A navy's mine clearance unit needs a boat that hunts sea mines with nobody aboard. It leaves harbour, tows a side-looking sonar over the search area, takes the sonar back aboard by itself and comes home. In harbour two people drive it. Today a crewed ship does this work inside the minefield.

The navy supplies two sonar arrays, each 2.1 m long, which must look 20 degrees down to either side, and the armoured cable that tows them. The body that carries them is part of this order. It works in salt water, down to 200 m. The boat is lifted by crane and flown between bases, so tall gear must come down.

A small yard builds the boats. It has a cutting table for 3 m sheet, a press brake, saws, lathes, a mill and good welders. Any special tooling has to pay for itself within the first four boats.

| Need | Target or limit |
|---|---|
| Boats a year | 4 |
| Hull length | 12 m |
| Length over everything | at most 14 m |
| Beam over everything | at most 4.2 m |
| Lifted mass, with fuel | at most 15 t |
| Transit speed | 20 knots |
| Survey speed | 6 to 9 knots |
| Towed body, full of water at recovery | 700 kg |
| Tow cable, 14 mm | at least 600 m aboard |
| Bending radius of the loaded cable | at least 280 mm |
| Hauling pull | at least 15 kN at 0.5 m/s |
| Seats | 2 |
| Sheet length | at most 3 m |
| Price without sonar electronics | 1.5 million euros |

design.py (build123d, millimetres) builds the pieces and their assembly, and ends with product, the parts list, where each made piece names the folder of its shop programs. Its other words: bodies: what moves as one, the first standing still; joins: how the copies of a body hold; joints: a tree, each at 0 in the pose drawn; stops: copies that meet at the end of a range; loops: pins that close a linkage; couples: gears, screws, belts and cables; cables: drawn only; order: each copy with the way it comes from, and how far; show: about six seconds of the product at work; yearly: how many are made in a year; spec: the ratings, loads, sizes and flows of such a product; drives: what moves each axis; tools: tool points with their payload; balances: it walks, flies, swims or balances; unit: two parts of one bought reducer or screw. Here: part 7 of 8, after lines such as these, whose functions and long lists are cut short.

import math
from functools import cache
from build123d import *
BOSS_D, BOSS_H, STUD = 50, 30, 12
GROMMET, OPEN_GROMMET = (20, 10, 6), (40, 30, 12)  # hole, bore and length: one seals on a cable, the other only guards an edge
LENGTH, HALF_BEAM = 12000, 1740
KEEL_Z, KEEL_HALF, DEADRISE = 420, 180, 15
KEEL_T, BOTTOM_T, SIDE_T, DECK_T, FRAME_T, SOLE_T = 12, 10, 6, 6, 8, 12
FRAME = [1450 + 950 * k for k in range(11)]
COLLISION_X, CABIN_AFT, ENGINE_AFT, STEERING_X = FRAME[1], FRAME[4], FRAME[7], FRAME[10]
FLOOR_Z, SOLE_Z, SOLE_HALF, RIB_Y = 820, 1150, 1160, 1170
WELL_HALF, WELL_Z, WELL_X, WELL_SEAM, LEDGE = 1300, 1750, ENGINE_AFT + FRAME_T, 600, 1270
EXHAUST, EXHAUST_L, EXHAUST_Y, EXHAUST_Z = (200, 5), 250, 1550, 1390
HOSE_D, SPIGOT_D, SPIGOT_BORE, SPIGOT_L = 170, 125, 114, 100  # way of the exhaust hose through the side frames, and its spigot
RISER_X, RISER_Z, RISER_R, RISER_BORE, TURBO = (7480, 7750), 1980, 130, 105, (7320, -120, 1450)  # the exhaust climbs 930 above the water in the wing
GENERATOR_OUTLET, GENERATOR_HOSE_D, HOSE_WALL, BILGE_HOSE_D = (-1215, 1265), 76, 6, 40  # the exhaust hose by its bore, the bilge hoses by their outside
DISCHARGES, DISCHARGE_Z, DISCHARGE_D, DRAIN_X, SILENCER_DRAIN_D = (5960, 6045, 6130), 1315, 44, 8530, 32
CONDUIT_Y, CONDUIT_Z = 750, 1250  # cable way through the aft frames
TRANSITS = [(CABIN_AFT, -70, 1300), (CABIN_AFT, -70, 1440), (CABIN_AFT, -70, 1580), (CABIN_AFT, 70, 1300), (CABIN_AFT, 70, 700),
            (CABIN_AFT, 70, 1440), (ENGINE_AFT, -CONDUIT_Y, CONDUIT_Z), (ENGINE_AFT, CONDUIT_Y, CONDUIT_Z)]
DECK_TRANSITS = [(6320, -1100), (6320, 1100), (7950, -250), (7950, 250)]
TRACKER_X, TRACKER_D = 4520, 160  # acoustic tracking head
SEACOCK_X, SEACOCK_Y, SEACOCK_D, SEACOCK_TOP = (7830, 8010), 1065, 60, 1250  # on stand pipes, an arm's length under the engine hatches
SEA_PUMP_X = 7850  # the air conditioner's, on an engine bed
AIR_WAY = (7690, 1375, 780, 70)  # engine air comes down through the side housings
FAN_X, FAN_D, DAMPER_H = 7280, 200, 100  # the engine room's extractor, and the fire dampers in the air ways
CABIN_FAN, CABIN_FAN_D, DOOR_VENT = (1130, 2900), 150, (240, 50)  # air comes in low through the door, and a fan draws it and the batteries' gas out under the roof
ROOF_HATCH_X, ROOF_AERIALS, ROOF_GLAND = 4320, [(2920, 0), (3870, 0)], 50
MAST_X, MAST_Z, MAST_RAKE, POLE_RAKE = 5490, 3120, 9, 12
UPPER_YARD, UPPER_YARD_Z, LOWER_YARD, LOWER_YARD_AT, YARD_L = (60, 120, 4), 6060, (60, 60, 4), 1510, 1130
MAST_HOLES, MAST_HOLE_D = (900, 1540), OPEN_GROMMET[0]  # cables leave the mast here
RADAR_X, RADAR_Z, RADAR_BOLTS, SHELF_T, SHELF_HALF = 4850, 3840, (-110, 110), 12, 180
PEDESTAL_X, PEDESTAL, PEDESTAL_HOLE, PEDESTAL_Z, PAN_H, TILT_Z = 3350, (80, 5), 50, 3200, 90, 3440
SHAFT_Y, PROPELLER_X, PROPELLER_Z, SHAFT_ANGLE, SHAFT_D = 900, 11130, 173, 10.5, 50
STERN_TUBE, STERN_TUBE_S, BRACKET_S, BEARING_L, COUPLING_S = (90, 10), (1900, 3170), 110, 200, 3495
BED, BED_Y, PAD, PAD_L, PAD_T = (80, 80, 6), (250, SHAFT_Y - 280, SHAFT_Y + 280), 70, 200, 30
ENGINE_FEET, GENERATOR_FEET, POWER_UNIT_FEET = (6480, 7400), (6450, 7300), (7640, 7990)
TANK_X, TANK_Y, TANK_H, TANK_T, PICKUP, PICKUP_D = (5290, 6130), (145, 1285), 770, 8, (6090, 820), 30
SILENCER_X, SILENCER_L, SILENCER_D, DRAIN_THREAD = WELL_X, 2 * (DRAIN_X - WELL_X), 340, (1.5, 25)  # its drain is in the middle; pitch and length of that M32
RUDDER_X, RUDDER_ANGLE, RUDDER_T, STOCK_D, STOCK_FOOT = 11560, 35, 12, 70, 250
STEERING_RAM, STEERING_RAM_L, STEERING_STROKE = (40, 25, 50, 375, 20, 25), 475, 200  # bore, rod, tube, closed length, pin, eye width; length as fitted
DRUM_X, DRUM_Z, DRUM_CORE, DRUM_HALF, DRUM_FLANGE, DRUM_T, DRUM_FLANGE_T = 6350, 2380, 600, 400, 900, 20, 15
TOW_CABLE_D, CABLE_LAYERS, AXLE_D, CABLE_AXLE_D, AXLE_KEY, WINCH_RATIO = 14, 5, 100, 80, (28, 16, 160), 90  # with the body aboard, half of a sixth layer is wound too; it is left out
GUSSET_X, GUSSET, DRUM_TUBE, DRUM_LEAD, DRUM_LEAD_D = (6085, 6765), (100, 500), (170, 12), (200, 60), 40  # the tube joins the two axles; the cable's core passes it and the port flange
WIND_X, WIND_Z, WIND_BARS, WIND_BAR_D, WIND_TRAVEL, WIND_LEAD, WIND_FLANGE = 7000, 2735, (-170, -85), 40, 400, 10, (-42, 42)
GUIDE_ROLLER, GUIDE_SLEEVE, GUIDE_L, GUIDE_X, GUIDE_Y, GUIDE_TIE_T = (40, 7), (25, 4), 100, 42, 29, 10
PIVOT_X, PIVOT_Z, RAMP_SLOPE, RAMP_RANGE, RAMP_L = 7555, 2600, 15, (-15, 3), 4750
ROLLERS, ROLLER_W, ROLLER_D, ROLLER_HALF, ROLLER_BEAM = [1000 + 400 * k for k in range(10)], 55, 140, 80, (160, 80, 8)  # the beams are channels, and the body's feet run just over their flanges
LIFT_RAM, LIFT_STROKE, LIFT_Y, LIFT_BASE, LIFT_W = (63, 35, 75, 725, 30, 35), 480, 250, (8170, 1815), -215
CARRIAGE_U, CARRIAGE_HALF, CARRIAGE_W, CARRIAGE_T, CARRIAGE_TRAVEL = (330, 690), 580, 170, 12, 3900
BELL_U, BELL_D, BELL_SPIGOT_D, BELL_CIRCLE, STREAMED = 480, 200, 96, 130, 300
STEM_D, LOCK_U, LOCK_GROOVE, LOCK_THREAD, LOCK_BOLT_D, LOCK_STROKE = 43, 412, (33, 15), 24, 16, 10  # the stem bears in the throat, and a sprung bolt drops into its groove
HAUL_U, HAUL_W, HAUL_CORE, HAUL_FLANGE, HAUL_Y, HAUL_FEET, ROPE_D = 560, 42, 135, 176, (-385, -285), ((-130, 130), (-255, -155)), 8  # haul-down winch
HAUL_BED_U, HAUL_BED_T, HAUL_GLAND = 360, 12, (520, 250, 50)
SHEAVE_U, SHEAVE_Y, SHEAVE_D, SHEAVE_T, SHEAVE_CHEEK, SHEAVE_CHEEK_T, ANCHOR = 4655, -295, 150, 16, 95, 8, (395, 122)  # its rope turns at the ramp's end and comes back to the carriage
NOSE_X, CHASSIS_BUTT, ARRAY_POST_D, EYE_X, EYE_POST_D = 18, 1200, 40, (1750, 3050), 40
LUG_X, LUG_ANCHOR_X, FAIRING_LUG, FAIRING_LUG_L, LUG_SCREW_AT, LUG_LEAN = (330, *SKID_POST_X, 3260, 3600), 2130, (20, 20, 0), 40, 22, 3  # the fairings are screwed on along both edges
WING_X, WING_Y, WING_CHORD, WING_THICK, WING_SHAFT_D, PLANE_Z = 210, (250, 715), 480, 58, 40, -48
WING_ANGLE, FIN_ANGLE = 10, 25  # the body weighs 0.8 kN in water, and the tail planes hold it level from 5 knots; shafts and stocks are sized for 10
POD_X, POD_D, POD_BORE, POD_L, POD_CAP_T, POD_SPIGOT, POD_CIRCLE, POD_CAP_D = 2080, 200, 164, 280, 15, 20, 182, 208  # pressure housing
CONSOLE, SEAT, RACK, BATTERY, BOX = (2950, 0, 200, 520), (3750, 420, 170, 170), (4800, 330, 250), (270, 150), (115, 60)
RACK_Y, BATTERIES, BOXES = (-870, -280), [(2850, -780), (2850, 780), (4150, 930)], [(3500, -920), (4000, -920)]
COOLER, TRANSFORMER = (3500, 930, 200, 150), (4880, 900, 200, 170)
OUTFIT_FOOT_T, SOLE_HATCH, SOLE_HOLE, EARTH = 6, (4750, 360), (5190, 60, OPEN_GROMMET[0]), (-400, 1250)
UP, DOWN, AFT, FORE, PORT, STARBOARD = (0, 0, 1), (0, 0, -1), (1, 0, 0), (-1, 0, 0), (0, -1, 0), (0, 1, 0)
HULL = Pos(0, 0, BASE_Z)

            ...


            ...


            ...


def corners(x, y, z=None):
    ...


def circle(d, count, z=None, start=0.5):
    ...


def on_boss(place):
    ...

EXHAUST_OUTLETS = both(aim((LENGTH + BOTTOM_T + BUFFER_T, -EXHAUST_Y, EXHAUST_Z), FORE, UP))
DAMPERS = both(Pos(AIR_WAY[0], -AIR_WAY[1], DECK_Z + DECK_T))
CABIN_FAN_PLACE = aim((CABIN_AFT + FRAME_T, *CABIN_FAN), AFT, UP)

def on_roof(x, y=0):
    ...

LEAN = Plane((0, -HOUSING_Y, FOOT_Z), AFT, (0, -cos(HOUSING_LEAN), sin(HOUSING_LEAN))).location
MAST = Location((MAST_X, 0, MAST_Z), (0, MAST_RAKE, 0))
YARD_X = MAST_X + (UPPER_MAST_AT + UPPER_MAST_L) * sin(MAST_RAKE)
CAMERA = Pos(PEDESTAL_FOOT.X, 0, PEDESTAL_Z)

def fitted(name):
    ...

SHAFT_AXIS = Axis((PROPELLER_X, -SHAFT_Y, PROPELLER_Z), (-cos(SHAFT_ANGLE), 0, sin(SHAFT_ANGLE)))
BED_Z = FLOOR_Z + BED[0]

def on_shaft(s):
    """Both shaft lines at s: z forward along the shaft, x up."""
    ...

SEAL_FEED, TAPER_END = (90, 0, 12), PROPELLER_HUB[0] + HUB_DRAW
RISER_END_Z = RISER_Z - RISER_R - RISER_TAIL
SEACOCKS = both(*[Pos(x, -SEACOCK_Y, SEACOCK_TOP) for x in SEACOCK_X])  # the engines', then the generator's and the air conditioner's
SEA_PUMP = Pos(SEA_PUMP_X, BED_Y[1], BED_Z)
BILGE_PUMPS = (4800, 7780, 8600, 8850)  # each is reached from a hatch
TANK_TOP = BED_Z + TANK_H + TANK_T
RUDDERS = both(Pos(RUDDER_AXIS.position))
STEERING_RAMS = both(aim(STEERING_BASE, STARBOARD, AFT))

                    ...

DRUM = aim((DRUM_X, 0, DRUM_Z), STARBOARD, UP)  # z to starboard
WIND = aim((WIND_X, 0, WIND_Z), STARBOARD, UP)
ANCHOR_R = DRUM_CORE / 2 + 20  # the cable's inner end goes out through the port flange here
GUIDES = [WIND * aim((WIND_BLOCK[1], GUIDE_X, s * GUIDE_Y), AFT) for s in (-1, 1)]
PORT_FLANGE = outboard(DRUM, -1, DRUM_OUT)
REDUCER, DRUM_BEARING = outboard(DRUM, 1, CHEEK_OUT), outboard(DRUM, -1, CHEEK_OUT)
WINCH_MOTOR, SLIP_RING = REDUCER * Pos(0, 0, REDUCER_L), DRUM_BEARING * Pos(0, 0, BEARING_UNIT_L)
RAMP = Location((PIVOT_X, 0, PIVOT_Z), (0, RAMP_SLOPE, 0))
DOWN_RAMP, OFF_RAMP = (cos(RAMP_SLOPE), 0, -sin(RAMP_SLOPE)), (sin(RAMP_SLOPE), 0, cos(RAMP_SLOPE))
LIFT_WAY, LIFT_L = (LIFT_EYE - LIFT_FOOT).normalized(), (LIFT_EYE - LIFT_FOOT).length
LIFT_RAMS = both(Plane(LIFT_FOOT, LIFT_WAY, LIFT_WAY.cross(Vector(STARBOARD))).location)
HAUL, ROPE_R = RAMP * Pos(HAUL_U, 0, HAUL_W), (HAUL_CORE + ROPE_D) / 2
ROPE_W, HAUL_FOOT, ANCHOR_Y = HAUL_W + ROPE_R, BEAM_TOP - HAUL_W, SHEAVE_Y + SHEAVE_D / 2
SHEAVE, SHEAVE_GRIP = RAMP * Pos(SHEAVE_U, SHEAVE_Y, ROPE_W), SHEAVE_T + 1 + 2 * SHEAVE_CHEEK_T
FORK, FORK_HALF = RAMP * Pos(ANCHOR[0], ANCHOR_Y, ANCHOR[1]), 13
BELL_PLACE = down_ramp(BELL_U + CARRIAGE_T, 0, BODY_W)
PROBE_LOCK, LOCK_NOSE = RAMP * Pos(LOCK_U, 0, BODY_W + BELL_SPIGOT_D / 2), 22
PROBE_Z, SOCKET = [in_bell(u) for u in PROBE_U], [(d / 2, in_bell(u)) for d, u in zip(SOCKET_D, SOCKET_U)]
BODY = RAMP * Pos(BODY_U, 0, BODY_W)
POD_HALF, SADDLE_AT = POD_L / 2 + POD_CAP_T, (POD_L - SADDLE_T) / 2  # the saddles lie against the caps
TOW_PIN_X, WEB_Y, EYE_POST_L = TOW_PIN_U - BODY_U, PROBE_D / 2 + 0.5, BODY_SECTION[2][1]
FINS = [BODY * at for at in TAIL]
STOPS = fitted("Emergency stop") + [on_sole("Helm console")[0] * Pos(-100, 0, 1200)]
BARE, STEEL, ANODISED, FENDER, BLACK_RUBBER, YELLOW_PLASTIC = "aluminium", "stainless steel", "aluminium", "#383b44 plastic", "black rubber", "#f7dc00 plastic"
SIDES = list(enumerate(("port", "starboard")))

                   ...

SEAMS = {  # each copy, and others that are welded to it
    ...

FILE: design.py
    "Side frame 3-1": "Bottom plate 3-1, Bilge plate 3-5, Chine flat 4-3, Topside 5-1, Gunwale cap 3-1, Well wall 3-1",
    "Side frame 3-2": "Bottom plate 3-2, Bilge plate 3-6, Chine flat 4-4, Topside 5-2, Gunwale cap 3-2, Well wall 3-2",
    "Forefoot plate-1": "Forefoot plate-2, Bottom plate 1-1, Port bilge plate 1-1, Port bilge plate 2-1",
    "Forefoot plate-2": "Bottom plate 1-2, Starboard bilge plate 1-1, Starboard bilge plate 2-1", "Bottom plate 1-1": "Bottom plate 2-1, Port bilge plate 2-1, Bilge plate 3-1",
    "Bottom plate 1-2": "Bottom plate 2-2, Starboard bilge plate 2-1, Bilge plate 3-2",
    "Bottom plate 2-1": "Bottom plate 3-1, Bilge plate 3-1, Bilge plate 3-3, Stern tube-1, Sea strainer-1, Sea strainer-3",
    "Bottom plate 2-2": "Bottom plate 3-2, Bilge plate 3-2, Bilge plate 3-4, Stern tube-2, Sea strainer-2, Sea strainer-4",
    "Bottom plate 3-1": "Bilge plate 3-5, Transom-1, Bracket strut-1, Rudder trunk-1, Trunk web-1, Transom wing-1, Strut floor-1, Bilge plate 3-3, Steering post-1",
    "Bottom plate 3-2": "Bilge plate 3-6, Transom-1, Bracket strut-2, Rudder trunk-2, Trunk web-2, Transom wing-2, Strut floor-2, Bilge plate 3-4, Steering post-2",
    "Port bilge plate 1-1": "Port bilge plate 2-1, Starboard bilge plate 1-1, Chine flat 1-1, Chine flat 2-1", "Port bilge plate 2-1": "Bilge plate 3-1, Chine flat 2-1, Chine flat 3-1",
    "Starboard bilge plate 1-1": "Starboard bilge plate 2-1, Chine flat 1-2, Chine flat 2-2", "Starboard bilge plate 2-1": "Bilge plate 3-2, Chine flat 2-2, Chine flat 3-2",
    "Bilge plate 3-1": "Bilge plate 3-3, Chine flat 3-1", "Bilge plate 3-2": "Bilge plate 3-4, Chine flat 3-2", "Bilge plate 3-3": "Bilge plate 3-5, Chine flat 4-1",
    "Bilge plate 3-4": "Bilge plate 3-6, Chine flat 4-2", "Bilge plate 3-5": "Chine flat 4-3, Transom wing-1", "Bilge plate 3-6": "Chine flat 4-4, Transom wing-2",
    "Chine flat 1-1": "Chine flat 1-2, Chine flat 2-1, Port topside 1-1, Port topside 2-1", "Chine flat 1-2": "Chine flat 2-2, Starboard topside 1-1, Starboard topside 2-1",
    "Chine flat 2-1": "Chine flat 3-1, Port topside 2-1, Topside 3-1", "Chine flat 2-2": "Chine flat 3-2, Starboard topside 2-1, Topside 3-2",
    "Chine flat 3-1": "Chine flat 4-1, Topside 3-1, Topside 4-1", "Chine flat 3-2": "Chine flat 4-2, Topside 3-2, Topside 4-2", "Chine flat 4-1": "Chine flat 4-3, Topside 4-1, Topside 5-1",
    "Chine flat 4-2": "Chine flat 4-4, Topside 4-2, Topside 5-2", "Chine flat 4-3": "Topside 5-1, Transom wing-1", "Chine flat 4-4": "Topside 5-2, Transom wing-2",
    "Port topside 1-1": "Port topside 2-1, Port gunwale 1-1, Starboard topside 1-1", "Port topside 2-1": "Topside 3-1, Port gunwale 2-1, Chainplate-1",
    "Starboard topside 1-1": "Starboard topside 2-1, Starboard gunwale 1-1", "Starboard topside 2-1": "Topside 3-2, Starboard gunwale 2-1, Chainplate-2",
    "Topside 3-1": "Topside 4-1, Gunwale 3-1, Discharge-1, Discharge-3, Discharge-5, Discharge guard-1, Gunwale 4-1",
    "Topside 3-2": "Topside 4-2, Gunwale 3-2, Discharge-2, Discharge-4, Discharge-6, Discharge guard-2, Gunwale 4-2",
    "Topside 4-1": "Topside 5-1, Gunwale 4-1, Chainplate-3, Silencer drain-1, Gunwale 5-1", "Topside 4-2": "Topside 5-2, Gunwale 4-2, Chainplate-4, Silencer drain-2, Gunwale 5-2",
    "Topside 5-1": "Gunwale cap 3-1, Chainplate-3, Transom wing-1, Topside rib-1, Gunwale 5-1, Gunwale cap 1-1, Gunwale cap 2-1",
    "Topside 5-2": "Gunwale cap 3-2, Chainplate-4, Transom wing-2, Topside rib-2, Gunwale 5-2, Gunwale cap 1-2, Gunwale cap 2-2",
    "Port gunwale 1-1": "Port gunwale 2-1, Foredeck 1-1, Starboard gunwale 1-1", "Port gunwale 2-1": "Gunwale 3-1, Margin deck-1, Foredeck 1-1",
    "Starboard gunwale 1-1": "Starboard gunwale 2-1, Foredeck 1-2", "Starboard gunwale 2-1": "Gunwale 3-2, Margin deck-2, Foredeck 1-2",
    "Gunwale 3-1": "Gunwale 4-1, Margin deck-1, Side deck 1-1", "Gunwale 3-2": "Gunwale 4-2, Margin deck-2, Side deck 1-2", "Gunwale 4-1": "Gunwale 5-1, Side deck 2-1, Side deck 1-1",
    "Gunwale 4-2": "Gunwale 5-2, Side deck 2-2, Side deck 1-2", "Gunwale 5-1": "Gunwale cap 1-1", "Gunwale 5-2": "Gunwale cap 1-2",
    "Transom-1": "Transom wing-1, Transom wing-2, Anode-1, Anode-2, Slipway 1-2, Trunk knee-1, Trunk knee-2, Generator outlet-1, Aft deck-1, Aft deck-2, Slot wall 2-1, Slot wall 2-2",
    "Transom wing-1": "Exhaust outlet-1, Gunwale cap 3-1, Well wall 3-1, Stern coaming-1", "Transom wing-2": "Exhaust outlet-2, Gunwale cap 3-2, Well wall 3-2, Stern coaming-2",
    "Exhaust outlet-1": "Outlet end-1", "Exhaust outlet-2": "Outlet end-2", "Outlet end-1": "Exhaust spigot-1", "Outlet end-2": "Exhaust spigot-2", "Discharge-1": "Discharge guard-1",
    "Discharge-2": "Discharge guard-2", "Discharge-3": "Discharge guard-1", "Discharge-4": "Discharge guard-2", "Discharge-5": "Discharge guard-1", "Discharge-6": "Discharge guard-2",
    "Bollard pad-5": "Deck pillar-1, Deck girder-1", "Bollard pad-6": "Deck pillar-2, Deck girder-2", "Bollard pad-7": "Deck pillar-3, Deck girder-1", "Bollard pad-8": "Deck pillar-4, Deck girder-2",
    "Deck girder-1": "Deck beam-3, Deck beam-1, Deck beam-2, Winch deck-1, Engine deck-1", "Deck girder-2": "Deck beam-4, Deck beam-1, Deck beam-2, Winch deck-1, Engine deck-2",
    "Deck beam-3": "Engine deck-1", "Deck beam-4": "Engine deck-2", "Deck beam-1": "Winch deck-1", "Deck beam-2": "Winch deck-1", "Bollard pad-1": "Foredeck 1-1",
    "Bollard pad-2": "Foredeck 1-2", "Bollard pad-3": "Gunwale cap 3-1", "Bollard pad-4": "Gunwale cap 3-2", "Foredeck 1-1": "Foredeck 1-2, Bollard-1, Margin deck-1, Deck hatch-1, Cabin front-1, Cabin side 1-1",
    "Foredeck 1-2": "Bollard-2, Margin deck-2, Deck hatch-1, Cabin front-1, Cabin side 1-2", "Margin deck-1": "Side deck 1-1, Cabin side 1-1, Cabin side 2-1",
    "Margin deck-2": "Side deck 1-2, Cabin side 1-2, Cabin side 2-2", "Side deck 1-1": "Side deck 2-1, Well wall 1-1, Cabin back-1, Winch screen-1, Screen end-1, Cabin side 2-1",
    "Side deck 1-2": "Side deck 2-2, Well wall 1-2, Cabin back-1, Winch screen-2, Screen end-2, Cabin side 2-2",
    "Side deck 2-1": "Well wall 1-1, Well wall 2-1, Housing outside-1, Housing inside-1, Housing front-1, Leg outside-1, Leg inside-1, Fire damper-1, Gunwale cap 1-1, Leg back-1, Winch screen-1",
    "Side deck 2-2": "Well wall 1-2, Well wall 2-2, Housing outside-2, Housing inside-2, Housing front-2, Leg outside-2, Leg inside-2, Fire damper-2, Gunwale cap 1-2, Leg back-2, Winch screen-2",
    "Gunwale cap 1-1": "Gunwale cap 2-1, Well wall 2-1", "Gunwale cap 1-2": "Gunwale cap 2-2, Well wall 2-2", "Gunwale cap 2-1": "Gunwale cap 3-1, Well wall 3-1, Stern coaming-1",
    "Gunwale cap 2-2": "Gunwale cap 3-2, Well wall 3-2, Stern coaming-2", "Gunwale cap 3-1": "Well wall 3-1, Stern coaming-1, Bollard-3",
    "Gunwale cap 3-2": "Well wall 3-2, Stern coaming-2, Bollard-4",
    "Winch deck-1": "Engine deck-1, Engine deck-2, Slipway 1-1, Cable transit-11, Cable transit-12, Cable transit-13, Cabin back-1, Mast pillar-1, Winch foundation-1, Winch foundation-2, Pivot pedestal-1, Pivot pedestal-2, Pedestal web-1, Pedestal knee-1, Pedestal knee-2, Extractor fan-1, Tank air pipe-1, Tank air pipe-2",
    "Engine deck-1": "Quarter deck-1, Well wall 1-1, Engine hatch-1, Cable transit-9, Cabin back-1, Fuel filler-1, Deck hatch-10",
    "Engine deck-2": "Quarter deck-2, Well wall 1-2, Engine hatch-2, Cable transit-10, Cabin back-1, Fuel filler-2, Deck hatch-11",
    "Quarter deck-1": "Aft deck-1, Slot wall 1-1, Slot wall 2-1, Well wall 2-1, Well wall 3-1, Steering post-1, Deck hatch-4, Deck hatch-6",
    "Quarter deck-2": "Aft deck-2, Slot wall 1-2, Slot wall 2-2, Well wall 2-2, Well wall 3-2, Steering post-2, Deck hatch-5, Deck hatch-7",
    "Aft deck-1": "Slot wall 2-1, Well wall 3-1, Deck hatch-2", "Aft deck-2": "Slot wall 2-2, Well wall 3-2, Deck hatch-3",
    "Slipway 1-1": "Slipway 1-2, Slot wall 1-1, Slot wall 1-2, Slot wall 2-1, Slot wall 2-2, Slipway lug-1, Slipway lug-2, Slipway lug-3, Slipway lug-4, Slipway girder-1, Slipway girder-2", "Slipway 1-2": "Slot wall 2-1, Slot wall 2-2",
    "Slot wall 1-1": "Slot wall 2-1", "Slot wall 1-2": "Slot wall 2-2", "Slot wall 2-1": "Trunk web-1, Aft frame 1-1, Bottom plate 2-1, Bottom plate 3-1, Strut floor-1",
    "Slot wall 2-2": "Trunk web-2, Aft frame 1-1, Bottom plate 2-2, Bottom plate 3-2, Strut floor-2", "Well wall 1-1": "Well wall 2-1, Cabin back-1",
    "Well wall 1-2": "Well wall 2-2, Cabin back-1", "Well wall 2-1": "Well wall 3-1", "Well wall 2-2": "Well wall 3-2", "Chainplate-1": "Lifting lug-1, Lifting lug-3",
    "Chainplate-2": "Lifting lug-2, Lifting lug-4", "Chainplate-3": "Lifting lug-5, Lifting lug-7", "Chainplate-4": "Lifting lug-6, Lifting lug-8",
    "Cabin back-1": "Cabin side 2-1, Cabin side 2-2, Roof 2-1, Cabin door-1, Cabin fan-1, Guard rail-1, Guard rail-2, Pillar web-1, Pillar web-2, Pillar tie-1, Boss-34",
    "Cabin front-1": "Roof 1-1, Cabin side 1-1, Cabin side 1-2", "Cabin side 1-1": "Cabin side 2-1, Roof 1-1, Eave-1, Roof 2-1", "Cabin side 1-2": "Cabin side 2-2, Roof 1-1, Eave-2, Roof 2-1",
    "Cabin side 2-1": "Roof 2-1, Roof cheek-1", "Cabin side 2-2": "Roof 2-1, Roof cheek-2", "Roof 1-1": "Roof 2-1, Roof beam-1, Roof beam-2, Boss-15, Boss-16, Camera pedestal-1",
    "Roof 2-1": "Deck hatch-8, Roof rail-1, Roof rail-2, Roof rail-3, Roof rail-4", "Housing outside-1": "Housing front-1, Leg outside-1, Housing cap-1, Winch screen-1",
    "Housing outside-2": "Housing front-2, Leg outside-2, Housing cap-2, Winch screen-2", "Housing inside-1": "Housing front-1, Leg inside-1, Boss-44, Boss-46, Boss-48, Boss-50, Boss-52, Boss-54, Housing cap-1",
    "Housing inside-2": "Housing front-2, Leg inside-2, Boss-45, Boss-47, Boss-49, Boss-51, Boss-53, Boss-55, Housing cap-2", "Housing front-1": "Winch screen-1, Housing cap-1", "Housing front-2": "Winch screen-2, Housing cap-2",
    "Leg outside-1": "Leg back-1, Housing cap-1", "Leg outside-2": "Leg back-2, Housing cap-2", "Leg inside-1": "Leg back-1, Housing cap-1", "Leg inside-2": "Leg back-2, Housing cap-2",
    "Leg back-1": "Housing cap-1", "Leg back-2": "Housing cap-2", "Housing cap-1": "Frame fore leg-1, Frame aft leg-1", "Housing cap-2": "Frame fore leg-2, Frame aft leg-2",
    "Frame fore leg-1": "Frame head-1, Frame rung-1, Frame platform-1", "Frame fore leg-2": "Frame head-2, Frame rung-2, Frame platform-2",
    "Frame aft leg-1": "Frame head-1, Frame rung-1, Frame platform-1, Boss-23", "Frame aft leg-2": "Frame head-2, Frame rung-2, Frame platform-2, Boss-33",
    "Frame head-1": "Frame platform-1, Boss-32", "Frame head-2": "Frame platform-2", "Frame platform-1": "Boss-17, Boss-21, Boss-22",
    "Frame platform-2": "Outrigger-1, Boss-18, Boss-19, Boss-36", "Outrigger-1": "Boss-20", "Winch screen-1": "Screen end-1, Grab handle-1, Grab handle-3, Boss-35",
    "Winch screen-2": "Screen end-2, Grab handle-2, Grab handle-4", "Screen end-1": "Guard rail-1", "Screen end-2": "Guard rail-2",
    "Mast pillar-1": "Pillar web-1, Pillar web-2, Pillar tie-1, Pillar flange-1, Boss-28, Boss-29", "Pillar web-1": "Pillar tie-1", "Pillar web-2": "Pillar tie-1",
    "Pillar flange-1": "Mast hinge-3, Mast hinge-4", "Mast hinge-1": "Mast flange-1", "Mast hinge-2": "Mast flange-1", "Mast flange-1": "Lower mast-1",
    "Lower mast-1": "Mast cap-1, Lower yard-1, Radar shelf-1, Shelf bracket-1, Shelf bracket-2, Radome shelf-1, Radome bracket-1, Radome bracket-2", "Mast cap-1": "Upper mast-1, Boss-13",
    "Upper mast-1": "Upper yard-1, Lamp bar-1", "Upper yard-1": "Top pole-1, Boss-4, Boss-5, Boss-6, Boss-10",
    "Lower yard-1": "Boss-7, Boss-8, Boss-11, Boss-12", "Lamp bar-1": "Boss-9", "Top pole-1": "Boss-14",
    "Radar shelf-1": "Shelf bracket-1, Shelf bracket-2, Boss-1", "Radome shelf-1": "Radome bracket-1, Radome bracket-2, Radome post-1, Boss-3", "Radome post-1": "Boss-2",
    "Boss-30": "Engine bed-6", "Boss-43": "Engine bed-4", "Camera pedestal-1": "Pedestal cap-1", "Engine bed-1": "Bed pad-9, Bed pad-11, Bed pad-13, Bed pad-15, Fuel tank shell-1",
    "Engine bed-2": "Bed pad-10, Bed pad-12, Bed pad-14, Bed pad-16, Fuel tank shell-2", "Engine bed-3": "Bed pad-1, Bed pad-5, Fuel tank shell-1",
    "Engine bed-4": "Bed pad-2, Bed pad-6, Fuel tank shell-2", "Engine bed-5": "Bed pad-3, Bed pad-7, Fuel tank shell-1", "Engine bed-6": "Bed pad-4, Bed pad-8, Fuel tank shell-2",
    "Bracket strut-1": "Bracket boss-1", "Bracket strut-2": "Bracket boss-2", "Rudder trunk-1": "Trunk knee-1, Trunk web-1", "Rudder trunk-2": "Trunk knee-2, Trunk web-2",
    "Fuel tank shell-1": "Fuel tank baffle-1, Fuel tank end-1, Fuel tank end-3, Fuel tank top-1, Tank drain-1", "Fuel tank shell-2": "Fuel tank baffle-2, Fuel tank end-2, Fuel tank end-4, Fuel tank top-2, Tank drain-2",
    "Fuel tank end-1": "Fuel tank top-1", "Fuel tank end-2": "Fuel tank top-2", "Fuel tank end-3": "Fuel tank top-1", "Fuel tank end-4": "Fuel tank top-2",
    "Fuel tank top-1": "Fuel pickup-1, Fuel filler-1, Tank cleaning port-1, Tank air pipe-1", "Fuel tank top-2": "Fuel pickup-2, Fuel filler-2, Tank cleaning port-2, Tank air pipe-2", "Rudder blade-1": "Rudder stock-1", "Rudder blade-2": "Rudder stock-2",
    "Winch foot-1": "Winch cheek-1, Winch gusset-1, Winch gusset-3", "Winch foot-2": "Winch cheek-2, Winch gusset-2, Winch gusset-4",
    "Drum core-1": "Drum core-2, Drum flange-1, Drum flange-2", "Drum core-2": "Drum flange-1, Drum flange-2", "Drum flange-1": "Cable clamp-1, Cable axle-1, Drum tube-1",
    "Drum flange-2": "Drive axle-1, Drum tube-1", "Pivot pedestal-1": "Pedestal web-1, Pedestal knee-1", "Pivot pedestal-2": "Pedestal web-1, Pedestal knee-2",
    "Head roller shell-1": "Head roller shell-2, Head roller disc-1, Head roller disc-2, Head roller disc-3, Head roller disc-4, Head roller rim-1, Head roller rim-2",
    "Head roller shell-2": "Head roller disc-1, Head roller disc-2, Head roller disc-3, Head roller disc-4, Head roller rim-1, Head roller rim-2", "Head roller disc-1": "Head roller hub-1",
    "Head roller disc-2": "Head roller hub-2", "Head roller disc-3": "Head roller hub-1, Head roller rim-1", "Head roller disc-4": "Head roller hub-2, Head roller rim-2",
    "Ramp hub-1": "Ramp side 1-1", "Ramp hub-2": "Ramp side 1-2", "Cross beam-1": "Ramp side 2-3, Ramp side 2-4, Roller beam-1, Roller beam-2, Haul-down bed-1",
    "Cross beam-2": "Ramp side 2-3, Ramp side 2-4, Roller beam-1, Roller beam-2, Ramp lug-1, Ramp lug-2, Ramp lug-3, Ramp lug-4",
    "Cross beam-3": "Ramp side 2-3, Ramp side 2-4, Roller beam-1, Roller beam-2, Float top-1",
    "Cross beam-4": "Ramp side 2-1, Ramp side 2-2, Roller beam-1, Roller beam-2, Float top-1", "Cross beam-5": "Ramp side 2-1, Ramp side 2-2, Roller beam-1, Roller beam-2, Float top-1",
    "Cross beam-6": "Ramp side 2-1, Ramp side 2-2, Roller beam-1, Roller beam-2, Float top-1, Ramp end-1, Boss-38",
    "Ramp side 1-1": "Ramp side 2-3, Top rail-1, Haul-down bed-1", "Ramp side 1-2": "Ramp side 2-4, Top rail-2, Haul-down bed-1",
    "Ramp side 2-3": "Ramp side 2-1, Top rail-1, Bottom rail-1, Float top-1, Haul-down bed-1", "Ramp side 2-4": "Ramp side 2-2, Top rail-2, Bottom rail-2, Float top-1, Haul-down bed-1",
    "Ramp side 2-1": "Top rail-1, Bottom rail-1, Float top-1, Ramp end-1, Sheave cheek-1, Sheave cheek-2", "Ramp side 2-2": "Top rail-2, Bottom rail-2, Float top-1, Ramp end-1",

    "Top rail-1": "Ramp end-1, Stop lug-1, Stop lug-3", "Top rail-2": "Ramp end-1, Stop lug-2, Stop lug-4", "Bottom rail-1": "Float top-1, Ramp end-1",
    "Bottom rail-2": "Float top-1, Ramp end-1", "Roller beam-1": "Hold-down lip-1, Hold-down lip-3", "Roller beam-2": "Hold-down lip-2, Hold-down lip-4", "Float top-1": "Float keel-1, Float end-1, Ramp end-1",
    "Float keel-1": "Float end-1, Ramp end-1", "Carriage plate-1": "Fairlead plate-1, Fairlead knee-1, Fairlead knee-2, Buffer post-1, Buffer post-2, Rope lug-1",
    "Fairlead plate-1": "Fairlead knee-1, Fairlead knee-2", "Buffer post-1": "Post cap-1", "Buffer post-2": "Post cap-2",
    "Fore chassis-1": "Aft chassis-1, Body web-1, Body web-2, Array post-1, Array post-2, Fore keel-1, Aft keel-1, Body foot-1, Body foot-2, Boss-41",
    "Aft chassis-1": "Array post-3, Array post-4, Array post-5, Array post-6, Array post-7, Array post-8, Aft keel-1, Eye post-1, Eye post-2, Body foot-3, Body foot-4, Boss-42", "Wing-1": "Wing tip-1", "Wing-2": "Wing tip-2",
    "Tail fin-1": "Plane tip-1", "Tail fin-2": "Plane tip-2", "Port sole-1": "Starboard sole-1", "Starboard sole-1": "Deck hatch-9",
    "Forefoot floor 1-1": "Forefoot plate-1, Forefoot plate-2, Port bilge plate 1-1, Starboard bilge plate 1-1",
    "Forefoot floor 2-1": "Forefoot plate-1, Forefoot plate-2, Port sole-1, Starboard sole-1, Port bilge plate 1-1, Starboard bilge plate 1-1",
    "Lifting frame 1-1": "Bottom plate 1-1, Port bilge plate 2-1, Chine flat 2-1, Port topside 2-1, Port gunwale 2-1, Margin deck-1",
    "Lifting frame 1-2": "Bottom plate 1-2, Starboard bilge plate 2-1, Chine flat 2-2, Starboard topside 2-1, Starboard gunwale 2-1, Margin deck-2",
    "Lifting frame 2-1": "Bottom plate 3-1, Bilge plate 3-3, Chine flat 4-1, Topside 5-1, Gunwale 5-1, Gunwale cap 1-1, Well wall 2-1", "Winch cheek-1": "Winch gusset-1, Winch gusset-3",
    "Lifting frame 2-2": "Bottom plate 3-2, Bilge plate 3-4, Chine flat 4-2, Topside 5-2, Gunwale 5-2, Gunwale cap 1-2, Well wall 2-2", "Winch cheek-2": "Winch gusset-2, Winch gusset-4",
    "Haul-down bed-1": "Boss-37, Boss-40", "Ramp end-1": "Sheave cheek-1, Sheave cheek-2, Chute rib-1, Chute rib-2", "Fore keel-1": "Aft keel-1, Skid post-1, Skid post-2, Skid post-3",
    "Aft keel-1": "Skid post-4, Skid post-5, Skid post-6, Boss-39", "Cable chute-1": "Chute rib-1, Chute rib-2, Roller beam-1, Roller beam-2",
}

# ---- Axes
def xyz(v): return [round(a, 5) for a in Vector(v)]
def afloat(point): return xyz(HULL.position + point)
def spot(place, *point): return (place * Pos(*point or (0, 0, 0))).position
def axis(place, way=UP): return spot(place, *way) - spot(place)
def hinge(name, on, point, way, span=None, **more): return {"name": name, "type": "hinge", "on": on, "moves": name, "at": afloat(point), "axis": xyz(way), **({"range": list(span)} if span else {}), **more}
def slide(name, on, point, way, span, **more): return {**hinge(name, on, point, way, span, **more), "type": "slide"}
def drive(joint, fixed, moving, rated, peak, speed, brake=False): return {"joint": joint, "by": [fixed, moving], "rated": rated, "peak": peak, "speed": speed, "brake": brake}
def stroke(ram, fitted, travel): return ram[3] - fitted, ram[3] - fitted + travel


JOINTS = [
    *[hinge(f"{side} propeller", "hull", spot(on_shaft(0)[k]), SHAFT_AXIS.direction) for k, side in SIDES],
    *[hinge(f"{side} rudder", "hull", spot(RUDDERS[k]), UP, (-RUDDER_ANGLE, RUDDER_ANGLE)) for k, side in SIDES],
    *[hinge(f"{side} steering barrel", "hull", spot(STEERING_RAMS[k]), UP, (-5, 5)) for k, side in SIDES],
    *[slide(f"{side} steering rod", f"{side} steering barrel", spot(STEERING_RAMS[k]), AFT, stroke(STEERING_RAM, STEERING_RAM_L, STEERING_STROKE)) for k, side in SIDES],
    hinge("tow drum", "hull", spot(DRUM), STARBOARD),
    hinge("winch rotor", "hull", spot(WINCH_MOTOR), STARBOARD),
    slide("level wind", "hull", spot(WIND), STARBOARD, (-WIND_TRAVEL, WIND_TRAVEL)),
    hinge("level wind screw", "hull", spot(WIND), STARBOARD),
    *[hinge(f"guide roller {k}", "level wind", spot(at), UP) for k, at in enumerate(GUIDES, 1)],
    hinge("head roller", "hull", spot(RAMP), STARBOARD),
    hinge("ramp", "hull", spot(RAMP), STARBOARD, RAMP_RANGE),  # on the accumulator it follows the waves, and in a trough it comes down on its rest; while the wing passes the transom the controller holds it at 0
    *[hinge(f"{side} lift barrel", "hull", spot(LIFT_RAMS[k]), STARBOARD, (-21, 6)) for k, side in SIDES],
    *[slide(f"{side} lift rod", f"{side} lift barrel", spot(LIFT_RAMS[k]), LIFT_WAY, stroke(LIFT_RAM, LIFT_L, LIFT_STROKE)) for k, side in SIDES],
    *[hinge(f"roller {k}", "ramp", spot(RAMP, u, 0, ROLLER_W), STARBOARD) for k, u in enumerate(ROLLERS, 1)],
    slide("carriage", "ramp", spot(BELL_PLACE), DOWN_RAMP, (0, CARRIAGE_TRAVEL)),
    hinge("haul-down drum", "ramp", spot(HAUL), STARBOARD),
    hinge("sheave", "ramp", spot(SHEAVE), OFF_RAMP),
    slide("probe lock", "carriage", spot(PROBE_LOCK), OFF_RAMP, (0, LOCK_STROKE)),
    slide("tow probe", "carriage", spot(BELL_PLACE), DOWN_RAMP, (0, STREAMED), comes_out=True, after={"carriage": CARRIAGE_TRAVEL, "probe lock": LOCK_STROKE}, holds_by=["Probe lock bolt-1", "Tow probe-1"]),  # beyond this it flies
    hinge("sonar body", "tow probe", spot(BODY, TOW_PIN_X, 0, 0), STARBOARD, slack=True),  # it tips over the last roller, and under tow the probe lines up with the cable
    hinge("wing", "sonar body", spot(BODY, WING_X, 0, PLANE_Z), STARBOARD, (-WING_ANGLE, WING_ANGLE)),
    *[hinge(f"{side} plane", "sonar body", spot(FINS[k]), STARBOARD, (-FIN_ANGLE, FIN_ANGLE)) for k, side in SIDES],
    hinge("fin", "sonar body", spot(FINS[2]), OFF_RAMP, (-FIN_ANGLE, FIN_ANGLE)),
    hinge("radar", "hull", (RADAR_X, 0, RADAR_Z), UP),
    hinge("camera pan", "hull", spot(CAMERA), UP),
    hinge("camera tilt", "camera pan", spot(CAMERA, 0, 0, TILT_Z - PEDESTAL_Z), STARBOARD, (-90, 90)),
]
DRIVES = [
    *[drive(f"{side} propeller", f"Diesel engine-{k + 1}", f"Gearbox output-{k + 1}", 1700, 1900, 9900) for k, side in SIDES],  # 300 kW at 1650 rpm
    *[drive(f"{side} rudder", f"Steering cylinder barrel-{k + 1}", f"Steering cylinder rod-{k + 1}", 900, 1080, 12, True) for k, side in SIDES],  # rod side, hard over, at 100 bar and at the relief's 120; the lock valve is its brake
    drive("tow drum", "Winch motor stator-1", "Winch motor rotor-1", 7300, 10000, 160, True),  # 90 N m x 90 x 0.9: 19 kN on the top layer; the drive takes 15 kW at most, and pulls 5 kN at most to dock
    drive("level wind", "Level wind motor-1", "Level wind motor output-1", 4000, 8000, 100, True),
    drive("ramp", "Lift cylinder barrel-1", "Lift cylinder rod-1", 48000, 58000, 3, True),  # two cylinders on one valve, at 100 and 120 bar; one is named
    drive("haul-down drum", "Haul-down winch-1", "Haul-down drum-1", 360, 540, 280, True),  # 5 kN on the rope; while the body is aboard it keeps 1 kN against the tow winch
    drive("probe lock", "Probe lock-1", "Probe lock bolt-1", 40, 60, 50),  # the tow winch pulls the probe home first, and so unloads the bolt
    drive("wing", "Wing actuator-1", "Wing actuator output-1", 200, 300, 20, True),
    *[drive(f"{side} plane", f"Plane actuator-{k + 1}", f"Plane actuator output-{k + 1}", 40, 60, 30) for k, side in SIDES],
    drive("fin", "Plane actuator-3", "Plane actuator output-3", 40, 60, 30),
    drive("radar", "Radar pedestal-1", "Radar array-1", 12, 20, 144),
    drive("camera pan", "Camera pan base-1", "Camera pan head-1", 40, 60, 60, True),
    drive("camera tilt", "Camera pan head-1", "Camera tilt head-1", 40, 60, 30, True),
]


def joined(kind, *pairs):
    """Each copy of the first piece to its fellow among the copies of the second."""
    return [[a, every(second)[k % len(every(second))], kind] for first, second in pairs for k, a in enumerate(every(first))]


JOINS = [
    *[[copy, other, "weld"] for copy, others in SEAMS.items() for other in others.split(", ")],
    *[[copy, "Fore chassis-1" if x < CHASSIS_BUTT else "Aft chassis-1", "weld"] for copy, (x, _) in zip(every("Fairing lug"), 2 * corners(LUG_X, SIDES))],
    *joined("glue", ("Port bow fender", "Port topside 1"), ("Port bow fender", "Port topside 2"), ("Starboard bow fender", "Starboard topside 1"), ("Starboard bow fender", "Starboard topside 2"),
            ("Port shoulder fender", "Port topside 2"), ("Starboard shoulder fender", "Starboard topside 2"), ("Midship fender", "Topside 3"), ("Midship fender", "Topside 4"), ("Quarter fender", "Topside 5"),
            ("Fender riser", "Topside 5"), ("Fender riser", "Quarter fender"), ("Stern buffer", "Transom wing"), ("Side window gasket", "Cabin side 1"), ("Side window", "Side window gasket"),
            ("Windscreen gasket", "Cabin front"), ("Windscreen", "Windscreen gasket"), ("Aft window gasket", "Cabin back"), ("Aft window", "Aft window gasket"), ("Stop pad", "Stop lug"),
            ("Ramp nose", "Ramp end"), ("Rudder bush", "Rudder trunk"), ("Wing buffer", "Buffer post"), ("Cable socket", "Tow probe"),
            ("Bend restrictor", "Tow probe"), ("Lower float", "Lower fairing")),
    *[[copy, plate, "glue"] for copy, plate in zip(every("Upper float"), 2 * every("Fore chassis") + 4 * every("Aft chassis"))],
    *[[copy, wall, "glue"] for copy, wall in zip(every("Mast grommet", "Roof grommet"),  # grommets are set in sealant
                                                 ["Lower mast-1"] * 2 + every("Upper mast", "Port sole", "Starboard sole") + 3 * every("Roof 1") + sorted(2 * every("Controller box")))],
    *[[copy, tube, "glue"] for copy, tube in zip(every("Shaft bearing"), every("Bracket boss", "Stern tube"))],
    *[[copy, beam, "glue"] for copy in every("Edge float") for beam in every("Cross beam")[3:5]],
    *[[copy, "Level wind bar-2", "glue"] for copy in every("Level wind buffer")],
    *joined("press", ("Ramp bush", "Ramp hub"), ("Rudder seal", "Rudder trunk"), ("Wing pin", "Wing shaft"), ("Fin pin", "Fin stock")),
    *joined("clamp", ("Shaft coupling", "Propeller shaft"), ("Shaft seal", "Stern tube"), ("Drum bearing ring", "Cable axle"), ("Slip ring rotor", "Cable axle"), ("Level wind motor output", "Level wind screw"),
            ("Screw bearing ring", "Level wind screw"), ("Winch reducer input", "Winch motor rotor")),
    ["Rest pad-1", "Slipway 1-2", "glue"], ["Port exhaust riser-1", "Diesel engine-1", "clamp"], ["Starboard exhaust riser-1", "Diesel engine-2", "clamp"],
    *joined("linked", ("Tow cable", "Drum core")),  # wound on, its inner end in the cable clamp
]

# ---- Cables and hoses
# 400 V, 3 x 52 A, from the generator to the power rack, and from its drives and contactors to:
#   winch motor 22 kW (45 A peak, 4 x 10 mm2) and its brake and encoder; level wind motor 400 W and haul-down winch 2.2 kW (5 A), each with brake and encoder; hydraulic power unit 5.5 kW (11 A);
#   transformer and air conditioner
# 350 V DC, 4 A, from the power rack through slip ring, tow cable and tow connector to the body; its transceiver works the two arrays and makes 24 V 25 A for the navigation unit and its Doppler head,
#   the four actuators (12 A in all) and the body controller board, which enables them with its four outputs and commands them and reads their encoders over CAN
# 24 V, 200 A, from the three battery banks, charged by the power rack and the alternators, to:
#   starters (70 mm2); computer rack 63 A; helm console 8 A; bilge pumps 4 x 4 A; standby steering pump 40 A, which starts when the 400 V fails; extractor fan 13 A and three fire dampers;
#   the air conditioner's sea water pump 5 A; the cabin fan 1 A, which runs whenever a charger does; camera 5 A, radar 3 A, thermal camera, data link, horn, lamps and beacon 9 A in all
#   controller board 1: throttles and clutches over CAN, four coils of the steering valves; controller board 2: lift, lower and float coils, and the probe lock through the cable reel;
#   the cylinders' encoders come in on CAN, and the two carriage switches, by the valve block's multicore cable and the rack's terminals, on the switch plug of board 2
#   the winch lamp burns while the winches' contactors are shut
# Each outlet of the power rack has its breaker and each battery bank its fuse; the rack's earth bar is bonded to the hull at one bolt, and every 400 V cable carries an earth core
# Stop loop: the three emergency stops, the radio stop and the extinguisher's pressure switch in series; it drops the safety contactors of the power rack, the fuel solenoids, the fan, the dampers
#   and the outputs of both boards. The cabin door's switch drops the contactors of the two winches and the ramp until it is reset at the helm. Whoever boards from the quay opens no door, so they can still run with somebody on deck until the reset moves to a key switch outside
def cable(d, *points, finish=BLACK_RUBBER):
    """Straight runs from point to point, with bends of four diameters. A name among the points is the body that carries those after it."""
    body, route, through = "hull", [], []
    for p in points:
        if isinstance(p, str):
            body = p
        else:
            route.append((body, Vector(p)))
    ways = [b - a for (_, a), (_, b) in zip(route, route[1:])]
    for k, (body, p) in enumerate(route):
        into, out = ways[max(k - 1, 0)], ways[min(k, len(ways) - 1)]
        cut = min(4 * d * tan(into.get_angle(out) / 2), into.length * (0.98 if k == 1 else 0.49), out.length * (0.98 if k == len(ways) - 1 else 0.49))
        for way, side in ((into, -1), (out, 1))[:1 + (cut > 1)]:
            through.append([body, afloat(p + way.normalized() * side * cut), xyz(way.normalized())])
    return {"d": d, "finish": finish, "through": through}


GLAND_X, CROSS_X, AISLE_Y, OVER_TANKS = RACK[0] + 300, FRAME[5] + 30, 430, (TANK_TOP + WELL_Z) / 2
SLOTS = [(0, 0), *circle(44, 6, start=0)]  # seven cables to a transit
HOSE_LANES = (5330, 5380, 5430)
BIGHT = Vector(7700, HAUL_GLAND[1], 2100)  # the slack that the ramp's cables need when it is raised level


def from_rack(row, slot, x=CROSS_X):
    """From the back of the power rack through a transit to x."""
    y, z = TRANSITS[row][1] + SLOTS[slot][0], TRANSITS[row][2] + SLOTS[slot][1]
    return (GLAND_X, y, z), (x, y, z)


def through_deck(k, slot, top):
    x, y = DECK_TRANSITS[k][0] + SLOTS[slot][0], DECK_TRANSITS[k][1] + SLOTS[slot][1]
    return (x, y, WELL_Z - 140), (x, y, top)


def to_the_stern(side, slot, x):
    y, z = side * CONDUIT_Y + SLOTS[slot][0], CONDUIT_Z + SLOTS[slot][1]
    return (ENGINE_AFT - 150, y, z), (x, y, z)


def up_the_mast(slot, y, hole, out=150):
    return *from_rack(2, slot, MAST_X - 25 + 10 * slot), (MAST_X - 25 + 10 * slot, y, WELL_Z), (MAST_X - 25 + 10 * slot, y, MAST_Z), spot(MAST, 0, y, hole), spot(MAST, -out, y, hole)


def overboard(side, k, riser):
    """Up between the tanks, over one of them ahead of its hatch, and down to an outlet in the side."""
    x, lane, y = DISCHARGES[k], HOSE_LANES[k], side * (300 + 50 * k)
    return (riser, 0, OVER_TANKS), (riser, y, OVER_TANKS), (lane, y, OVER_TANKS), (lane, side * 1400, OVER_TANKS), (x, side * (1520 - 50 * k), DISCHARGE_Z), (x, side * (HALF_BEAM - 110), DISCHARGE_Z)


def pump(k, *point): return on_fitting("Bilge pump", k, *point)
def on_fitting(name, k, *point): return spot(fitted(name)[k], *point)
def ram_port(place, ram, k, out=0): return spot(place, ram_ports(ram)[k], 0, ram[2] / 2 + 10 + out)
def on_frame(side, *points): return [Vector(p.X, -side * p.Y, p.Z) for p in (spot(LEAN, *q) for q in points)]
def in_body(*points): return "sonar body", *[spot(BODY, *p) for p in points]


TERMINAL_Z, BOX_PORT_Z, VALVE_X, SEA_PUMP_PORT_Z = SOLE_Z + 400, SOLE_Z + 42, POWER_UNIT_FEET[1] - 45, BED_Z + BOSS_H + 35
BREAKOUT, CABLE_R = POD_X + POD_HALF + 30, DRUM_CORE / 2 + (CABLE_LAYERS + 0.5) * TOW_CABLE_D
ON_SHEAVE = SHEAVE_D / 2 / cos(15)
MAST_FORK, YARD_FORK, FRAME_FORKS = (YARD_X - 110, 200, UPPER_YARD_Z - 60), spot(MAST, -130, 5, MAST_HOLES[1]), [on_frame(s, (7590, 1790, -100))[0] for s in (-1, 1)]  # where the moulded harnesses branch
CABLES = [
    cable(TOW_CABLE_D, "tow drum", spot(DRUM, CABLE_R * cos(9), -CABLE_R * sin(9), 0), "level wind", spot(WIND, 120, GUIDE_X, 0), "hull", spot(RAMP, -125, 0, 308), "ramp", spot(RAMP, -40, 0, 333), spot(RAMP, 80, 0, 350),
          "carriage", spot(BELL_PLACE, 0, 0, -300), "tow probe", spot(BELL_PLACE, 0, 0, SOCKET[0][1]), finish="dark grey plastic"),
    cable(ROPE_D, "haul-down drum", spot(RAMP, HAUL_U, SHEAVE_Y - SHEAVE_D / 2, ROPE_W), "ramp", spot(RAMP, HAUL_U + HAUL_FLANGE, SHEAVE_Y - SHEAVE_D / 2, ROPE_W),
          *[spot(SHEAVE, ON_SHEAVE * sin(a), -ON_SHEAVE * cos(a), 0) for a in range(15, 180, 30)], spot(SHEAVE, -30, SHEAVE_D / 2, 0),
          "carriage", spot(FORK, 110, 0, 0), finish=STEEL),
    cable(10, "tow drum", spot(DRUM_BEARING, 0, 0, 60), *[spot(PORT_FLANGE, *p) for p in ((0, 0, -DRUM_FLANGE_T - DRUM_LEAD[1]), (DRUM_LEAD[0], 0, -DRUM_FLANGE_T - DRUM_LEAD[1]), (DRUM_LEAD[0], 0, 25), (240, ANCHOR_R, 25), (0, ANCHOR_R, 25), (0, ANCHOR_R, -DRUM_FLANGE_T))]),
    # Cabin
    *[cable(16, (x + s * 180, y, TERMINAL_Z), (x + s * 180, y, z + 20 * s), (RACK[0] - 450, RACK_Y[1] + dy, z + 20 * s), (RACK[0] - 292, RACK_Y[1] + dy, z + 20 * s), finish="red rubber" if s > 0 else BLACK_RUBBER)
      for (x, y), z, dy in zip(BATTERIES, (2200, 2200, 1680), (-150, 0, 150)) for s in (-1, 1) if x > SEAT[0]],
    *[cable(16, (x + s * 180, y, TERMINAL_Z), (x + s * 180, y, TERMINAL_Z + 130 - 20 * s), (3400, y, TERMINAL_Z + 130 - 20 * s), (4300, y, TERMINAL_Z + 130 - 20 * s), (4380, RACK_Y[1] + y / 8, TERMINAL_Z + 130 - 20 * s),
            (RACK[0] - 292, RACK_Y[1] + y / 8, TERMINAL_Z + 130 - 20 * s), finish="red rubber" if s > 0 else BLACK_RUBBER) for x, y in BATTERIES[:1] for s in (-1, 1)],
    *[cable(16, (x + s * 180, y, TERMINAL_Z), (x + s * 180, y, TERMINAL_Z + 300 - 20 * s), (4200, y, TERMINAL_Z + 300 - 20 * s), (4300, RACK_Y[1], TERMINAL_Z + 300 - 20 * s), (RACK[0] - 292, RACK_Y[1], TERMINAL_Z + 300 - 20 * s),
            finish="red rubber" if s > 0 else BLACK_RUBBER) for x, y in BATTERIES[1:2] for s in (-1, 1)],
    *[cable(d, (RACK[0] + x, RACK_Y[1], SOLE_Z + 1200), (RACK[0] + x, RACK_Y[1], SOLE_Z + 1300), (RACK[0] + x, RACK_Y[0], SOLE_Z + 1300), (RACK[0] + x, RACK_Y[0], SOLE_Z + 1200)) for d, x in ((18, 150), (12, 200))],
    cable(12, (RACK[0] - 292, RACK_Y[1] + 200, 1300), (4000, RACK_Y[1] + 200, 1200), (CONSOLE[0] + 170, RACK_Y[1] + 200, 1200)),
    *[cable(10, (RACK[0] - 292, RACK_Y[1] - 60 * k - 30 * s, 1300), (4400, RACK_Y[1] - 60 * k - 30 * s, 1300), (4300, y + 270, 1250), (x + s * 190, y + 270, 1250), (x + s * 190, y, BOX_PORT_Z), (x + s * 80, y, BOX_PORT_Z), (x + s * 42, y, SOLE_Z + 32))
      for k, (x, y) in enumerate(BOXES) for s in (-1, 1)],
    cable(18, (RACK[0] + 260, RACK_Y[1] + 265, 1240), (RACK[0] + 260, 100, 1240), (5180, 250, 1240), (5180, TRANSFORMER[1], 1240), (TRANSFORMER[0] + 175, TRANSFORMER[1], 1240)),
    cable(10, (GLAND_X, EARTH[0], EARTH[1] + 60), (GLAND_X + 112, EARTH[0], EARTH[1] + 60), on_fitting("Earth bolt", 0, 0, 0, 6) + (0, 0, 9), finish="green rubber"),
    cable(12, (TRANSFORMER[0] - 175, TRANSFORMER[1] - 150, 1200), (4550, 715, 1200), (COOLER[0] + 300, 715, 1200), (COOLER[0] + 175, COOLER[1] - 100, 1200)),
    cable(8, (RACK[0] + 200, RACK_Y[1] + 265, 1220), (RACK[0] + 200, 40, 1220), (*SOLE_HOLE[:2], 1220), (*SOLE_HOLE[:2], 900), (TRACKER_X, 0, 900), (TRACKER_X, 0, KEEL_Z + 330)),
    cable(6, spot(STOPS[2], 0, -34, 25), spot(STOPS[2], 0, -90, 25), spot(STOPS[2], 0, -90, 0)),
    cable(GROMMET[1], (RACK[0], RACK_Y[0], SOLE_Z + 1200), (RACK[0], RACK_Y[0], 2820), *[spot(on_roof(PEDESTAL_X), 0, 0, z) for z in (-160, 60)], spot(CAMERA)),
    *[cable(GROMMET[1], (RACK[0] - 60 - 40 * k, RACK_Y[0], SOLE_Z + 1200), (RACK[0] - 60 - 40 * k, RACK_Y[0], 2790), spot(on_roof(x, y + ROOF_GLAND), 0, 0, -160), spot(on_roof(x, y + ROOF_GLAND), 0, 0, BOSS_H + 10)) for k, (x, y) in enumerate(ROOF_AERIALS)],
    cable(6, (RACK[0] + 50, RACK_Y[1], SOLE_Z + 1200), (RACK[0] + 50, RACK_Y[1], CABIN_FAN[1]), (CABIN_AFT - 180, *CABIN_FAN), spot(CABIN_FAN_PLACE, 0, 0, -80)),
    # Engine room and stern
    cable(20, *from_rack(0, 0, GENERATOR_FEET[0] + 70)),
    cable(14, *from_rack(0, 4, CROSS_X + 150), (CROSS_X + 150, -AISLE_Y, 1280), (POWER_UNIT_FEET[0] + 90, -AISLE_Y, 1450), (POWER_UNIT_FEET[0] + 90, -115, 1450)),
    cable(12, *from_rack(0, 2, CROSS_X + 200), (CROSS_X + 200, 50 - AISLE_Y, 1320), (VALVE_X - 40, 50 - AISLE_Y, 1370), (VALVE_X - 40, -170, 1370)),
    *[cable(18, *from_rack(0, slot), (CROSS_X, y, 1300), (CROSS_X + 150, y, 1130), (6750, y, 1130), finish="red rubber") for slot, y in ((3, 180 - SHAFT_Y), (1, 180 + SHAFT_Y))],
    *[cable(18, (RACK[0] + 230, RACK_Y[1] + 265, 1300 + s * 20), (RACK[0] + 230, 70, 1300 + s * 20), (CROSS_X + 20, 70, 1300 + s * 20), (CROSS_X + 20, y, 1280), (CROSS_X + 150, y, 1100), (6750, y, 1100))
      for s in (-1, 1) for y in [180 + s * SHAFT_Y]],  # the starters' returns
    *[cable(10, *from_rack(1, slot, CROSS_X + 30), (CROSS_X + 30, y, 1350), (6330, y, 1350)) for slot, y in ((4, -SHAFT_Y), (1, SHAFT_Y))],
    cable(6, (GLAND_X, -60, 1200), (SOLE_HOLE[0], -60, 1200), (SOLE_HOLE[0], -60, 740), (BILGE_PUMPS[0], 0, 740), pump(0, 0, 0, 170)),
    cable(6, *from_rack(0, 6, CROSS_X + 60), (CROSS_X + 60, 60 - AISLE_Y, 1200), (7540, 60 - AISLE_Y, 1200), (7540, 60 - AISLE_Y, 720), (BILGE_PUMPS[1], 0, 720), pump(1, 0, 0, 170)),
    cable(12, *from_rack(3, 3, CROSS_X + 200), (CROSS_X + 200, AISLE_Y - 50, 1340), (POWER_UNIT_FEET[0], AISLE_Y - 50, 1400), (POWER_UNIT_FEET[0], 195, 1400)),  # the standby steering pump
    cable(6, *from_rack(3, 6, CROSS_X + 60), (CROSS_X + 60, 600, 1580), on_fitting("Extinguisher", 0, 0, -30, 580)),
    cable(8, *from_rack(2, 0, CROSS_X + 190), (CROSS_X + 190, -70, 1635), (FAN_X - 30, -20, 1635), (FAN_X - 30, -20, WELL_Z + DECK_T - 60)),
    *[cable(6, (FAN_X - 30, -20, 1635), (FAN_X + 40, s * 300, 1635), (FAN_X + 40, s * 1280, 1635), (FAN_X + 40, s * 1340, 1800), spot(at, -AIR_WAY[2] / 2 + 20, 0, -60), spot(at, -AIR_WAY[2] / 2 + 20, 0, 15)) for s, at in zip((-1, 1), DAMPERS)],
    cable(8, *from_rack(0, 5, CROSS_X + 100), (CROSS_X + 100, -AISLE_Y - 30, 1240), (7700, -AISLE_Y - 30, 1240), *to_the_stern(-1, 0, BILGE_PUMPS[2] - 200), (BILGE_PUMPS[2], 0, 800), pump(2, 0, 0, 170)),
    cable(6, pump(2, 50, 0, 90), pump(2, 125, 0, 90), pump(2, 125, 0, 270), pump(3, 0, 0, 270), pump(3, 0, 0, 170)),
    *[cable(d, (VALVE_X + 5, s * 170, 1275 + 25 * k), (VALVE_X + 5, s * 500, 1275 + 25 * k), *to_the_stern(s, 1 + 2 * k, end.X), f"{side} steering barrel", end) for j, side in SIDES for s in [2 * j - 1]
      for k, (d, end) in enumerate([(14, ram_port(STEERING_RAMS[j], STEERING_RAM, 0)), (14, ram_port(STEERING_RAMS[j], STEERING_RAM, 1)), (6, spot(STEERING_RAMS[j], 130, 0, STEERING_RAM[2] / 2))])],  # two hoses and the encoder
    *[cable(d, (VALVE_X + 25 * (k - 1), s * 120, 1400), (VALVE_X + 25 * (k - 1), s * 120, 1520), *through_deck(2 + j, 1 + 2 * k, 2000 + 30 * k), f"{side} lift barrel", end + axis(LIFT_RAMS[j]) * 90, end) for j, side in SIDES for s in [2 * j - 1]
      for k, (d, end) in enumerate([(14, ram_port(LIFT_RAMS[j], LIFT_RAM, 0)), (14, ram_port(LIFT_RAMS[j], LIFT_RAM, 1)), (6, spot(LIFT_RAMS[j], 170, 0, LIFT_RAM[2] / 2))])],
    *[cable(SPIGOT_D, (RISER_X[1], s * EXHAUST_Y, RISER_END_Z), (RISER_X[1], s * EXHAUST_Y, EXHAUST_Z), (SILENCER_X - 90, s * EXHAUST_Y, EXHAUST_Z)) for s in (-1, 1)],  # wet exhaust
    *[cable(SPIGOT_D, (SILENCER_X + SILENCER_L + 90, s * EXHAUST_Y, EXHAUST_Z), spot(at, 0, 0, EXHAUST_L + SIDE_T + SPIGOT_L)) for s, at in zip((-1, 1), EXHAUST_OUTLETS)],
    *[cable(d, (PICKUP[0] + 24, y, OVER_TANKS), (TANK_X[1] + 25, y, OVER_TANKS), (TANK_X[1] + 12, y, 1230), (6330, y, 1230)) for s in (-1, 1) for d, k in ((10, -15), (10, 0), (6, 15)) for y in [s * PICKUP[1] + k]],  # fuel, its return and the valve's lead
    *[cable(10, (6330, 770, z), (6290, 730, z), (6290, 400, z), (6600, 400, z), (6600, 290, z)) for z in (1200, 1220)],
    cable(GENERATOR_HOSE_D + 2 * HOSE_WALL, (6520, -200, 1560), (6260, -420, 1560), (6260, -1250, 1560), (6900, -1250, GENERATOR_OUTLET[1]), (7300, -1200, GENERATOR_OUTLET[1]), (7600, -1200, GENERATOR_OUTLET[1]), (7900, *GENERATOR_OUTLET), (LENGTH - 90, *GENERATOR_OUTLET)),  # the generator's exhaust
    cable(32, (6600, -290, 1480), (6600, -440, 1480), (6350, -440, 1480), (6174, -680, 1480), (6174, -1330, 1480), *overboard(-1, 2, 0)[-2:]),  # and its cooling water
    cable(BILGE_HOSE_D, pump(0, 50, 0, 100), (5000, 70, 700), (5560, 70, 700), (5640, 0, 850), *overboard(-1, 0, 5640)),  # bilge water
    cable(BILGE_HOSE_D, pump(1, -50, 0, 100), (7400, -50, 575), (7200, -55, 575), (5880, -55, 575), (5880, 0, 900), *overboard(-1, 1, 5880)),
    cable(BILGE_HOSE_D, pump(2, -50, 0, 100), (8350, -22, 600), (7970, -22, 600), (7925, 125, 550), (7280, 125, 550), (7200, -20, 540), (5980, -20, 540), (5960, 0, 900), *overboard(1, 1, 5960)),
    cable(BILGE_HOSE_D, pump(3, 0, 50, 100), pump(3, 0, 230, 100), (8500, 230, 600), (8290, 22, 600), (8010, 22, 600), (7965, 167, 550), (7260, 167, 550), (7180, 20, 540), (6020, 20, 540), (6020, 0, 900), *overboard(1, 2, 6020)),
    *[cable(19, (COOLER[0] + 175, 1040, z), (3800, 1125, z), (5215, 1125, z), (5215, 750, z), (5100, 600, z), (5100, y, 1300), (5560, y, 1300), *rest) for z, y, rest in (  # the air conditioner's sea water, in and out
        (1290, 92, [(5560, 110, 600), (6000, 110, 600), (6120, 55, 590), (7500, 55, 590), (7560, 400, 700), (SEA_PUMP_X, 430, SEA_PUMP_PORT_Z), (SEA_PUMP_X, BED_Y[1] - 65, SEA_PUMP_PORT_Z)]), (1320, 48, [(5690, 0, 1400), *overboard(1, 0, 5690)]))],
    cable(19, spot(SEACOCKS[3], 0, -75, -120), (SEACOCK_X[1], 820, SEACOCK_TOP - 120), (SEACOCK_X[1], BED_Y[1], SEA_PUMP_PORT_Z), (SEA_PUMP_X + 65, BED_Y[1], SEA_PUMP_PORT_Z)),
    cable(6, *from_rack(5, 0, CROSS_X + 40), (CROSS_X + 40, AISLE_Y + 30, 1440), (SEA_PUMP_X, AISLE_Y + 30, 1400), (SEA_PUMP_X, BED_Y[1], 1300), spot(on_boss(SEA_PUMP), 0, 0, 230)),
    *[cable(38, spot(at, -72, -20 * s, -120), (7610, s * (SEACOCK_Y - 25), SEACOCK_TOP - 120)) for s, at in zip((-1, 1), SEACOCKS)],  # cooling water
    *[cable(12, (7615, s * SHAFT_Y, 1070), (7900, s * SHAFT_Y, 1050), spot(at, SEAL_FEED[0] + 100, 0, SEAL_FEED[2]), spot(at, *SEAL_FEED)) for s, at in zip((-1, 1), on_shaft(STERN_TUBE_S[1]))],
    cable(25, spot(SEACOCKS[2], 0, 75, -120), (SEACOCK_X[1], -420, 1130), (7430, -420, 1100), (7430, -205, 1100)),
    # Winch deck and frames
    *[cable(d, *from_rack(1, slot, CROSS_X + 70), (CROSS_X + 70, 600, 1610), *through_deck(1, slot, 2050), (6130, y, 2200), (6130, y, z), (x, y, z)) for d, slot, x, y, z in ((20, 0, 6300, 1070, 2505), (10, 2, 6250, 1200, DRUM_Z))],
    cable(12, *from_rack(1, 3, CROSS_X + 70), (CROSS_X + 70, -600, 1610), *through_deck(0, 0, 2000), spot(SLIP_RING, -250, 0, 200), spot(SLIP_RING, -70, 0, 200)),
    cable(12, *from_rack(1, 5, CROSS_X + 100), (CROSS_X + 100, -600, 1610), *through_deck(0, 1, 1950), (6340, -600, 1950), (WIND_X, -600, 1950), (WIND_X, -680, 2500), (WIND_X, -680, WIND_Z - 50)),
